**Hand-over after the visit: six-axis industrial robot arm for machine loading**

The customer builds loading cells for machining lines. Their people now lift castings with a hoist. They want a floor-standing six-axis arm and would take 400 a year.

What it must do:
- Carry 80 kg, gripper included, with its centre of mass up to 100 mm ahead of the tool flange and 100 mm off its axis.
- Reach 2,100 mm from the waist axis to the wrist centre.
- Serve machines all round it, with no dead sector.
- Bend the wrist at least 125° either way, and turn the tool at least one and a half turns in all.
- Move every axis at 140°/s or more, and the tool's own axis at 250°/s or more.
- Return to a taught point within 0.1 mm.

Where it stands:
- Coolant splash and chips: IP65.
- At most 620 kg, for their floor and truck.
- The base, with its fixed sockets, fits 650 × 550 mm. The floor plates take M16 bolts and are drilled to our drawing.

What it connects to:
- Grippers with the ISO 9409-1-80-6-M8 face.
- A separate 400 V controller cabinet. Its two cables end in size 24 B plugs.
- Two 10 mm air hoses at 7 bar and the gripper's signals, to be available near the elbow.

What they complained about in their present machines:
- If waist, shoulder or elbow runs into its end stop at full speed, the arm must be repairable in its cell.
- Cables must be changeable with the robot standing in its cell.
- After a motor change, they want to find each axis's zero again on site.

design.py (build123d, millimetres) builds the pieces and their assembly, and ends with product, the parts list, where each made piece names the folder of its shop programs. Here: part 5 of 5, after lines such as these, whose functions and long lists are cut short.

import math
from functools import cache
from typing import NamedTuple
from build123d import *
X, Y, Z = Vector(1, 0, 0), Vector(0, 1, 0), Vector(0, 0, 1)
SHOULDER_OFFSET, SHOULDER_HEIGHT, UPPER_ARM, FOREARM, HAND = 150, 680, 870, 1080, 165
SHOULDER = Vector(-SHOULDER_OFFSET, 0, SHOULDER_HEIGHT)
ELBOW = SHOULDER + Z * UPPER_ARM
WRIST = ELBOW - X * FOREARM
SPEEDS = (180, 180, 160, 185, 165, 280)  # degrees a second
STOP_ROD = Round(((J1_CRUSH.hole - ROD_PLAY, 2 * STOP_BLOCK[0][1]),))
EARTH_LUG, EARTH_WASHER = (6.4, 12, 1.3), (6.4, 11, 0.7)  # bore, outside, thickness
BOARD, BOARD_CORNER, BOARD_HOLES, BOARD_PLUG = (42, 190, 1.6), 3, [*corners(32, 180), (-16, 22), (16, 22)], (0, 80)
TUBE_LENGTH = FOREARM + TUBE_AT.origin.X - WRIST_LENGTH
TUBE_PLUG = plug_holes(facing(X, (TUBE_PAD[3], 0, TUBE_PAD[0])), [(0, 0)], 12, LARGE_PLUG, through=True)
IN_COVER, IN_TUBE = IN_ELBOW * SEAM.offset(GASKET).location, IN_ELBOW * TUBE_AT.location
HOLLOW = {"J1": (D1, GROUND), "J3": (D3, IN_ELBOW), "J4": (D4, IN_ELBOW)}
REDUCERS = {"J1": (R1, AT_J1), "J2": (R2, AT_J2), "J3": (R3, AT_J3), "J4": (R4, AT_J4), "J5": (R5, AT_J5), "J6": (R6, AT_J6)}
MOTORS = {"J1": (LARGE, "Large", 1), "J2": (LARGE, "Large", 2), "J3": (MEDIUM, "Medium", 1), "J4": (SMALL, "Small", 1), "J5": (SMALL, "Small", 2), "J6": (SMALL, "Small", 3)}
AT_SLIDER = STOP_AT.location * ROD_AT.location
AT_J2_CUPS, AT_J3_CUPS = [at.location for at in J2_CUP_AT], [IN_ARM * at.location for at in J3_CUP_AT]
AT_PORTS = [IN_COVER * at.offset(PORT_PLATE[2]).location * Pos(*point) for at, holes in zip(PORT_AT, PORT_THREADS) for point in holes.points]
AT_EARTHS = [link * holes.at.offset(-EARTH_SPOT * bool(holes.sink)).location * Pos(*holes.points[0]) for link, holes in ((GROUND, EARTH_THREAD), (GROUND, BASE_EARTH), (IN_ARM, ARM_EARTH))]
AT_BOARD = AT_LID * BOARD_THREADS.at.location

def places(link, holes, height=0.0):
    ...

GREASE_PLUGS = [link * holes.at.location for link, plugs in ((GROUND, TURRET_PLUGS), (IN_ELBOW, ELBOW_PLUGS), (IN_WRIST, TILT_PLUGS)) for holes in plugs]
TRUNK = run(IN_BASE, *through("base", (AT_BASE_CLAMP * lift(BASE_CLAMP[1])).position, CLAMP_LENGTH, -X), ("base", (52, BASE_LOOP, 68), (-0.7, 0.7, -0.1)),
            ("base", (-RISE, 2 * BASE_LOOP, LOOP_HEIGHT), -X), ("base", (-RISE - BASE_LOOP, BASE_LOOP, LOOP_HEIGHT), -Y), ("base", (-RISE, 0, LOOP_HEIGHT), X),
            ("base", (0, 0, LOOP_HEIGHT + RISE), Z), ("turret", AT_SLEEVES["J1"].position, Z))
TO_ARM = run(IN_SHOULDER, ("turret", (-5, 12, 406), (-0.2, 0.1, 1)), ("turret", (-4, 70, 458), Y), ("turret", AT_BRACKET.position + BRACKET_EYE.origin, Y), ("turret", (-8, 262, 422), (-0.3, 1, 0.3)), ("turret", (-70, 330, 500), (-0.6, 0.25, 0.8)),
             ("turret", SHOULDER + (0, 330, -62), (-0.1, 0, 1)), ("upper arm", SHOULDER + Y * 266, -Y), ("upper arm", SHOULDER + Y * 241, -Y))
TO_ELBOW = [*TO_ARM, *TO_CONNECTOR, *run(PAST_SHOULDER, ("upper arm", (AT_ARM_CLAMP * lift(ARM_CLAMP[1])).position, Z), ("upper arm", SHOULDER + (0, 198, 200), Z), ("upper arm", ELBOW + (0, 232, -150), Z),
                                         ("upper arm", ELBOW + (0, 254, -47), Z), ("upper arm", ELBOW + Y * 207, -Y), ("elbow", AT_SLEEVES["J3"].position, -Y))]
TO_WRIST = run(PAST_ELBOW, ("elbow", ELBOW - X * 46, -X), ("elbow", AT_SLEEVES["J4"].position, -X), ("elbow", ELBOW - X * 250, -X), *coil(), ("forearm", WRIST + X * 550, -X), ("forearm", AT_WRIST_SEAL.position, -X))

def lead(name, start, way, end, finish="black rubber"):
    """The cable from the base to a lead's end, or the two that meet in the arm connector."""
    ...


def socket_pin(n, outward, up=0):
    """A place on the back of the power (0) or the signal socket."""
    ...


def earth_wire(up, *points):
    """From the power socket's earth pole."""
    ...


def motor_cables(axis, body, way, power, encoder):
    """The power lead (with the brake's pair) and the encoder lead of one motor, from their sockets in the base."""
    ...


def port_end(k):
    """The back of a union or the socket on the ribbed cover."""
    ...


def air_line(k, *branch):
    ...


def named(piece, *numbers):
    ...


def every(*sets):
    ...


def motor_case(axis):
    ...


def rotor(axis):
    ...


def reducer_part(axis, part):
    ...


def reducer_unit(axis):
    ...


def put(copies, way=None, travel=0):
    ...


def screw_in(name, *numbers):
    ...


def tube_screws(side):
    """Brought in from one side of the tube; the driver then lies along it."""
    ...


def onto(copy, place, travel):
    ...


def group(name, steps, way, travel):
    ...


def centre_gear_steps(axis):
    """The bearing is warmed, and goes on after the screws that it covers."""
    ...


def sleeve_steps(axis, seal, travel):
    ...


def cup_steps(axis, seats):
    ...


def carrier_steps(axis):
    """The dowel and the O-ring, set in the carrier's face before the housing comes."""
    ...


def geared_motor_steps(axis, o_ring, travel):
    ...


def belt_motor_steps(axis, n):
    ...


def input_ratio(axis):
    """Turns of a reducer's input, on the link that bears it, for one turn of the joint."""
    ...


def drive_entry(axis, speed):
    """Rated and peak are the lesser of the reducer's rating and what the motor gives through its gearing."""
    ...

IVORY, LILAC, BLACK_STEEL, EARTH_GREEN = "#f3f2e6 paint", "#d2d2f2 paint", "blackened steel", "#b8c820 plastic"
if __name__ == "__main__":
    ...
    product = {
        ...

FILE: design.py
        "couples": [
            *({"follows": follower, "drive": axis, "ratio": input_ratio(axis), "between": [reducer_part(axis, "input"), reducer_part(axis, "case" if axis in ("J2", "J4") else "carrier")], "unit": True}
              for axis, follower in zip(REDUCERS, ("J1 gear", "J2 rotor", "J3 gear", "J4 gear", "J5 input", "J6 input"))),
            *({"follows": f"{axis} rotor", "drive": f"{axis} gear", "ratio": -drive.teeth[0] / drive.teeth[1], "between": [f"{axis} pinion-1", f"{axis} centre gear-1"]} for axis, (drive, _) in HOLLOW.items()),
            {"follows": "J5 rotor", "drive": "J5 input", "between": ["Small pulley-1", "Large pulley-1"], "belt": "J5 belt-1"},
            {"follows": "cross shaft", "drive": "J6 input", "ratio": -1, "between": ["Mitre gear-1", "Mitre gear-2"]},
            {"follows": "J6 rotor", "drive": "cross shaft", "between": ["Small pulley-2", "Shaft pulley-1"], "belt": "J6 belt-1"},
        ],
        "drives": [drive_entry(axis, speed) for axis, speed in zip(MOTORS, SPEEDS)],
        "tools": [{"on": "Tool flange-1", "at": list(WRIST - X * HAND), "payload_kg": 80}],
        # Rails, all from the controller's cabinet through the two sockets in the base:
        #   400 V three-phase from six servo amplifiers, through the power socket and one lead for each motor. The motors give about 1.3 N m an ampere, and 345 V at most at full speed.
        #     Each amplifier is limited to its own joint's rated and peak torque: J1 15 A (37.5 A) on 4 mm2 and J2 25.5 A (63.9 A) on 10 mm2, both on 70 A poles; J3 9.2 A (23.3 A) on 1.5 mm2 and 40 A poles;
        #     J4 2.4 A (6.1 A), J5 2.3 A (5.8 A) and J6 2.4 A (8.4 A) on 0.75 mm2 and 16 A poles. The leads are for 90 C, and bundled as they are they carry 17, 30, 10 and 6 A.
        #     An amplifier that is off shorts its motor through a resistor, so that a link whose brake is released sinks slowly.
        #   24 V DC, 1.5 A for each large brake and 0.5 A for the others, from the safety relays' brake outputs, on a pair in each motor's power lead.
        #   5 V DC, 0.15 A and a serial pair for each encoder, and a pair for the motor's thermal switch, through the signal socket and one lead for each encoder.
        #   4.5 V from the cells on the battery board, 0.1 mA for each encoder, joined to the encoder leads at the signal socket.
        #   24 V DC, 2 A with 12 inputs and 8 outputs for the tool, through the signal socket to the tool socket; two air lines, 7 bar, from the plate to the elbow.
        #   Earth, from the power socket to the earth screws of the connector box, the base and the upper arm, and in every power lead to its motor's link.
        # Each cable that goes beyond the shoulder passes the arm connector, whose inserts have the ratings of the sockets' poles.
        # Each amplifier trips on overload and on its motor's thermal switch, and a 32 A breaker guards them all.
        # The stop buttons, on cabinet and pendant, open both safety channels: the amplifiers lose their torque and the brakes close.
        "cables": [
            *motor_cables("J1", "turret", TRUNK, [((9, -19, 419), Z), ((8, 34, 482), Y), ((62, 94, 475), (1, 0, -0.2)), ((116, 92, 468), (1, -0.2, 0))],
                          [((11, -8, 412), Z), ((21, -3, 468), (-0.2, -0.1, 1)), ((18, 31, 501), Y), ((48, 58, 500), X), ((130, 60, 515), (1, 0, 0.7)), ((168, 29, 574), (0.2, -1, 0.1))]),
            *motor_cables("J2", "turret", TRUNK, [((-6, -23, 411), (-0.2, -0.1, 1)), ((-3, -67, 488), (0, -0.8, 1)), ((22, -98, 585), Z)],
                          [((-27, -8, 422), (0.1, 0.4, 1)), ((-19, -54, 520), (0, -0.6, 1)), ((-22, -170, 616), (0, -1, 0.3)), ((-45, -205, 640), (-1, -0.4, 0.1))]),
            *motor_cables("J3", "elbow", TRUNK + TO_ELBOW, [((44, -20, 4), (1, -1, 0)), ((62, -76, 18), (-0.2, -1, 0.2)), ((32, -122, 20), (-1, -0.4, -0.2))], [((46, -6, -8), (1, -0.6, 0)), ((72, -80, -6), -Y), ((32, -166, -6), (-1, -0.7, 0))]),
            *motor_cables("J4", "elbow", TRUNK + TO_ELBOW, [((-20, 2, 40), (0.1, 0, 1)), ((-15, -14, 70), (0, -1, 0.6)), ((-12, -44, 82), -Y)], [((32, -5, -10), (0.7, -1, 0.4)), ((48, -46, 20), (0.3, -0.1, 1)), ((42, -67, 81), (-1, -0.4, 0.1))]),
            *motor_cables("J5", "forearm", TRUNK + TO_ELBOW + TO_WRIST, [((440, 0, 36), (-0.7, 0, 0.7)), ((386, 7, 63), -X), ((362, -17, 63), -Y)], [((440, -20, 24), (-0.7, -0.3, 0.6)), ((386, -26, 54), -X), ((362, -48, 56), -Y)]),
            *motor_cables("J6", "forearm", TRUNK + TO_ELBOW + TO_WRIST, [((440, 14, 34), (-0.7, 0.2, 0.7)), ((380, 18, 62), -X), ((289, -7, 63), -X), ((265, 17, 63), Y)], [((440, 22, 22), (-0.7, 0.3, 0.6)), ((380, 28, 52), -X), ((289, 26, 54), -X), ((265, 48, 56), Y)]),
            *air_line(0, ((-3, -5, 28), (0.5, -0.2, 1)), ((-16, -46, 93), (-0.7, -1, 0.2)), ((-61, -108, 63), (-0.5, -1, -0.5))),
            *air_line(1, ((18, -9, 40), (0.4, -0.1, 1)), ((7, -50, 92), (-0.3, -1, 0.2)), ((-42, -150, 54), (-0.9, -1, -0.9))),
            *lead("tool signals", socket_pin(1, -16, -10), TRUNK + TO_ELBOW,
                  [*(("elbow", ELBOW + point, way) for point, way in (((46, -10, 18), (1, -0.4, 0)), ((72, -62, 10), (0, -1, -0.3)), ((46, -128, -6), (-1, -0.7, 0)), ((-30, -150, -8), -X))), port_end(2)]),
            {"d": 3, "finish": "red plastic", "through": [["base", list((AT_BOARD * Pos(*BOARD_PLUG, BOARD[2])).position), [0, 0, -1]], ["base", list(socket_pin(1, 0, 10)), [1, 0, 0]]]},
            earth_wire(-8, (AT_EARTHS[0].position + (28, -36, 6), (-1, 0.3, -0.2)), (AT_EARTHS[0].position + (2, -EARTH_LUG[1] / 2, 0), (-0.2, 1, 0))),
            earth_wire(-13, (AT_EARTHS[1].position + (20, 0, -24), -X), (AT_EARTHS[1].position + (2, 0, -EARTH_LUG[1] / 2), Z)),
            *lead("arm earth", socket_pin(0, 52, 8), TRUNK + TO_ARM, [("upper arm", SHOULDER + (-34, 212, 0), -X), ("upper arm", AT_EARTHS[2].position + (EARTH_LUG[1] / 2, 4, 0), -X)], EARTH_GREEN),
        ],
        "order": [
            put("Base-1"), put(reducer_unit("J1"), Z, 60), screw_in("J1 case screw"), *centre_gear_steps("J1"), *carrier_steps("J1"),
            *group("stop", [put("Stop block-1"), put(named("Stop pin", 1, 2), Z, 60), put(["Stop slider-1", *named("J1 crush tube", 1, 2)], Z, 60), onto("Stop rod-1", AT_SLIDER, STOP_ROD.length + 5),
                            put(named("Set screw", 1, 2), Z, 10)], Z, 80), screw_in("Stop screw"),
            *group("turret", [put("Turret-1"), *cup_steps("J2", AT_J2_CUPS), *sleeve_steps("J1", "Sleeve seal-1", 140)], Z, 260), put(every("J1 carrier screw"), -Z, 200),
            put("Base gasket-1", -Z, 20), put("Base cover-1", -Z, 20), screw_in("Base cover screw"),
            *geared_motor_steps("J1", "Large motor O-ring-1", 130), put("Harness bracket-1", Z, 20), screw_in("Bracket screw"), put("Grommet-1", Y, 15),
            *group("upper arm", [put("Upper arm-1"), *cup_steps("J3", AT_J3_CUPS),
                                 put(reducer_unit("J2"), -Y, 100), screw_in("J2 case screw"), *carrier_steps("J2"), put(reducer_unit("J3"), -Y, 100), screw_in("J3 case screw"), *centre_gear_steps("J3"), *carrier_steps("J3")], Y, 260), screw_in("J2 carrier screw"),
            *group("J2 motor", [put([*motor_case("J2"), rotor("J2")]), put("Large motor O-ring-2", Y, 90)], -Y, 240), screw_in("J2 motor screw"), screw_in("J2 input screw"),
            *group("elbow", [put("Elbow housing-1"), *sleeve_steps("J3", "J3 sleeve seal-1", 120), *sleeve_steps("J4", "J4 sleeve seal-1", 90),
                             *group("J4 reducer", [put(reducer_unit("J4")), *centre_gear_steps("J4"), *carrier_steps("J4")], -X, 130), screw_in("J4 carrier screw"),
                             *geared_motor_steps("J4", "Small motor O-ring-1", 300)], -Y, 190), screw_in("J3 carrier screw"),
            *geared_motor_steps("J3", "Medium motor O-ring-1", 240),
            *group("forearm", [
                put("Wrist housing-1"), put("Wrist duct seal-1", X, 30),
                *group("tube", [put("Forearm tube-1"), put("Dowel-7", -X, 20)], X, 20), put(every("Wrist screw"), X, TUBE_LENGTH + 40),
                *group("tilt", [
                    put("Tilt housing-1"),
                    *group("J6 reducer", [put(reducer_unit("J6")), put(["J6 bearing inner ring-1", "J6 bearing outer ring-1"], X, 40), put("Mitre gear-2", X, 30), put("Mitre washer-2", X, 10), screw_in("Mitre screw", 2), *carrier_steps("J6")], -X, 120),
                    put("Tool flange-1", -X, 20), screw_in("Flange screw"),
                    *group("ring", [put("Retaining ring-1"), put("Flange seal-1", X, 40)], -X, 50), screw_in("Ring screw")], -X, 150),
                *group("J5 reducer", [put(reducer_unit("J5")), *carrier_steps("J5")], Y, 80), screw_in("J5 carrier screw"), put("Fork seal-1", -Y, 40),
                *group("trunnion", [put("Trunnion-1"), put(["Fork bearing inner ring-1", "Fork bearing outer ring-1"], Y, 50), put("Cross shaft seal-1", -Y, 40), put("Wave washer-1", -Y, 20),
                                    *group("cross shaft", [put("Cross shaft-1"), put(["J6 bearing inner ring-2", "J6 bearing outer ring-2"], -Y, 40)], -Y, 80),
                                    put(["Shaft bearing inner ring-1", "Shaft bearing outer ring-1"], Y, 40), put("Shaft spacer-1", Y, 30), put("Pulley spacer-1", -Y, 25),
                                    put("Mitre key-1", X, 10), put("Mitre gear-1", Y, 30), put("Mitre washer-1", Y, 10), screw_in("Mitre screw", 1), put("Pulley key-1", X, 6)], -Y, 100),
                screw_in("Trunnion screw"), screw_in("J5 case screw"),
                put("Shaft pulley-1", -Y, 25), put("Large pulley-1", Y, 25), *belt_motor_steps("J5", 1), *belt_motor_steps("J6", 2), put("J5 belt-1", Y, 25), put("J6 belt-1", -Y, 25),
                put(["Pulley flange-1", "Large pulley flange-1"], Y, 10), put(named("Pulley flange", 2, 3), -Y, 10), screw_in("Pulley screw", 1, 4), screw_in("Pulley screw", 2, 3),
                screw_in("J5 plate screw"), screw_in("J6 plate screw")], -X, 30),  # each motor is pulled back with a spring gauge while its plate is tightened
            tube_screws(1), tube_screws(-1),
            put("Neck gasket-1", X, 10), put("Connector box-1", X, 30), screw_in("Box screw"), put(named("Earth lug", 1, 2), X, 5), put(named("Earth washer", 1, 2), X, 5), screw_in("Earth screw"),
            {"put": ["Base clamp-1"], "path": [[90, 0, 0], [0, 0, 20], [100, 0, 0]]}, screw_in("Base clamp screw"), put("Plate gasket-1", X, 10), put("Lid gasket-1", Z, 10),
            *group("connector plate", [put("Connector plate-1"), put(named("Socket gasket", 1, 2), X, 5), put(named("Socket", 1, 2), X, 35), screw_in("Socket screw"), put(named("Air union", 1, 2), X, 20), put(named("Lock nut", 1, 2), -X, 20)], X, 40), screw_in("Connector plate screw"),
            *group("battery lid", [put("Battery lid-1"), put("Battery board-1", -Z, 30), screw_in("Board screw")], Z, 30), screw_in("Lid screw"),
            put("Earth lug-3", Y, 20), put("Earth washer-3", Y, 20), screw_in("Arm earth screw"), put(["Shoulder gasket-1", "Elbow gasket-1"], Y, 60), put("Seam gasket-1", -Y, 220),
            *group("shoulder cover", [put("Shoulder cover-1"), put("Sealing grommet-1", Y, 15), put(["Arm connector-1", "Arm clamp-1"], -Y, 10), screw_in("Arm clamp screw")], Y, 80), screw_in("Shoulder cover screw"), put("Elbow cover-1", Y, 20), screw_in("Elbow cover screw"),
            *group("ribbed cover", [put("Ribbed cover-1"), onto(["Air port plate-1", "Signal port plate-1"], AT_PORTS[0], 10), onto([*named("Air union", 3, 4), "Tool socket-1"], AT_PORTS[0], 20)], -Y, 220), screw_in("Ribbed cover screw"),
            put("Side gasket-1", Y, 20), put("Side cover-1", Y, 25), screw_in("Far cover screw"), put("Side gasket-2", -Y, 20), put("Side cover-2", -Y, 25), screw_in("Near cover screw"),
            put("Hatch gasket-1", Z, 10), put("Hatch-1", Z, 10), screw_in("Hatch screw"), onto("Tube plug-1", places(IN_TUBE, TUBE_PLUG)[0], 20),
            *(onto(f"Grease plug-{n + 1}", place, 15) for n, place in enumerate(GREASE_PLUGS)), put(named("Test plug", 1, 2), Z, 15), put(named("Test plug", 3, 4), -Z, 15),
        ],
        "show": [
            {"move": {"J1": -40, "J2": -45, "J3": 25, "J5": -70}, "seconds": 1.4},
            {"move": {"J2": -10, "J3": 35, "J5": -40, "J6": 90}, "seconds": 0.8},
            {"move": {"J1": 150, "J4": 180, "J5": 60, "J6": -180}, "seconds": 1.6},
            {"move": {"J2": -55, "J3": 15, "J5": 50}, "seconds": 0.8},
            {"move": {"J1": 0, "J2": 0, "J3": 0, "J4": 0, "J5": 0, "J6": 0}, "seconds": 1.4},
        ],
        "spec": {"grams": 560000, "ip": 65, "volts": 400, "mates": [["Tool flange-1", "PCD 80"]]},
    }
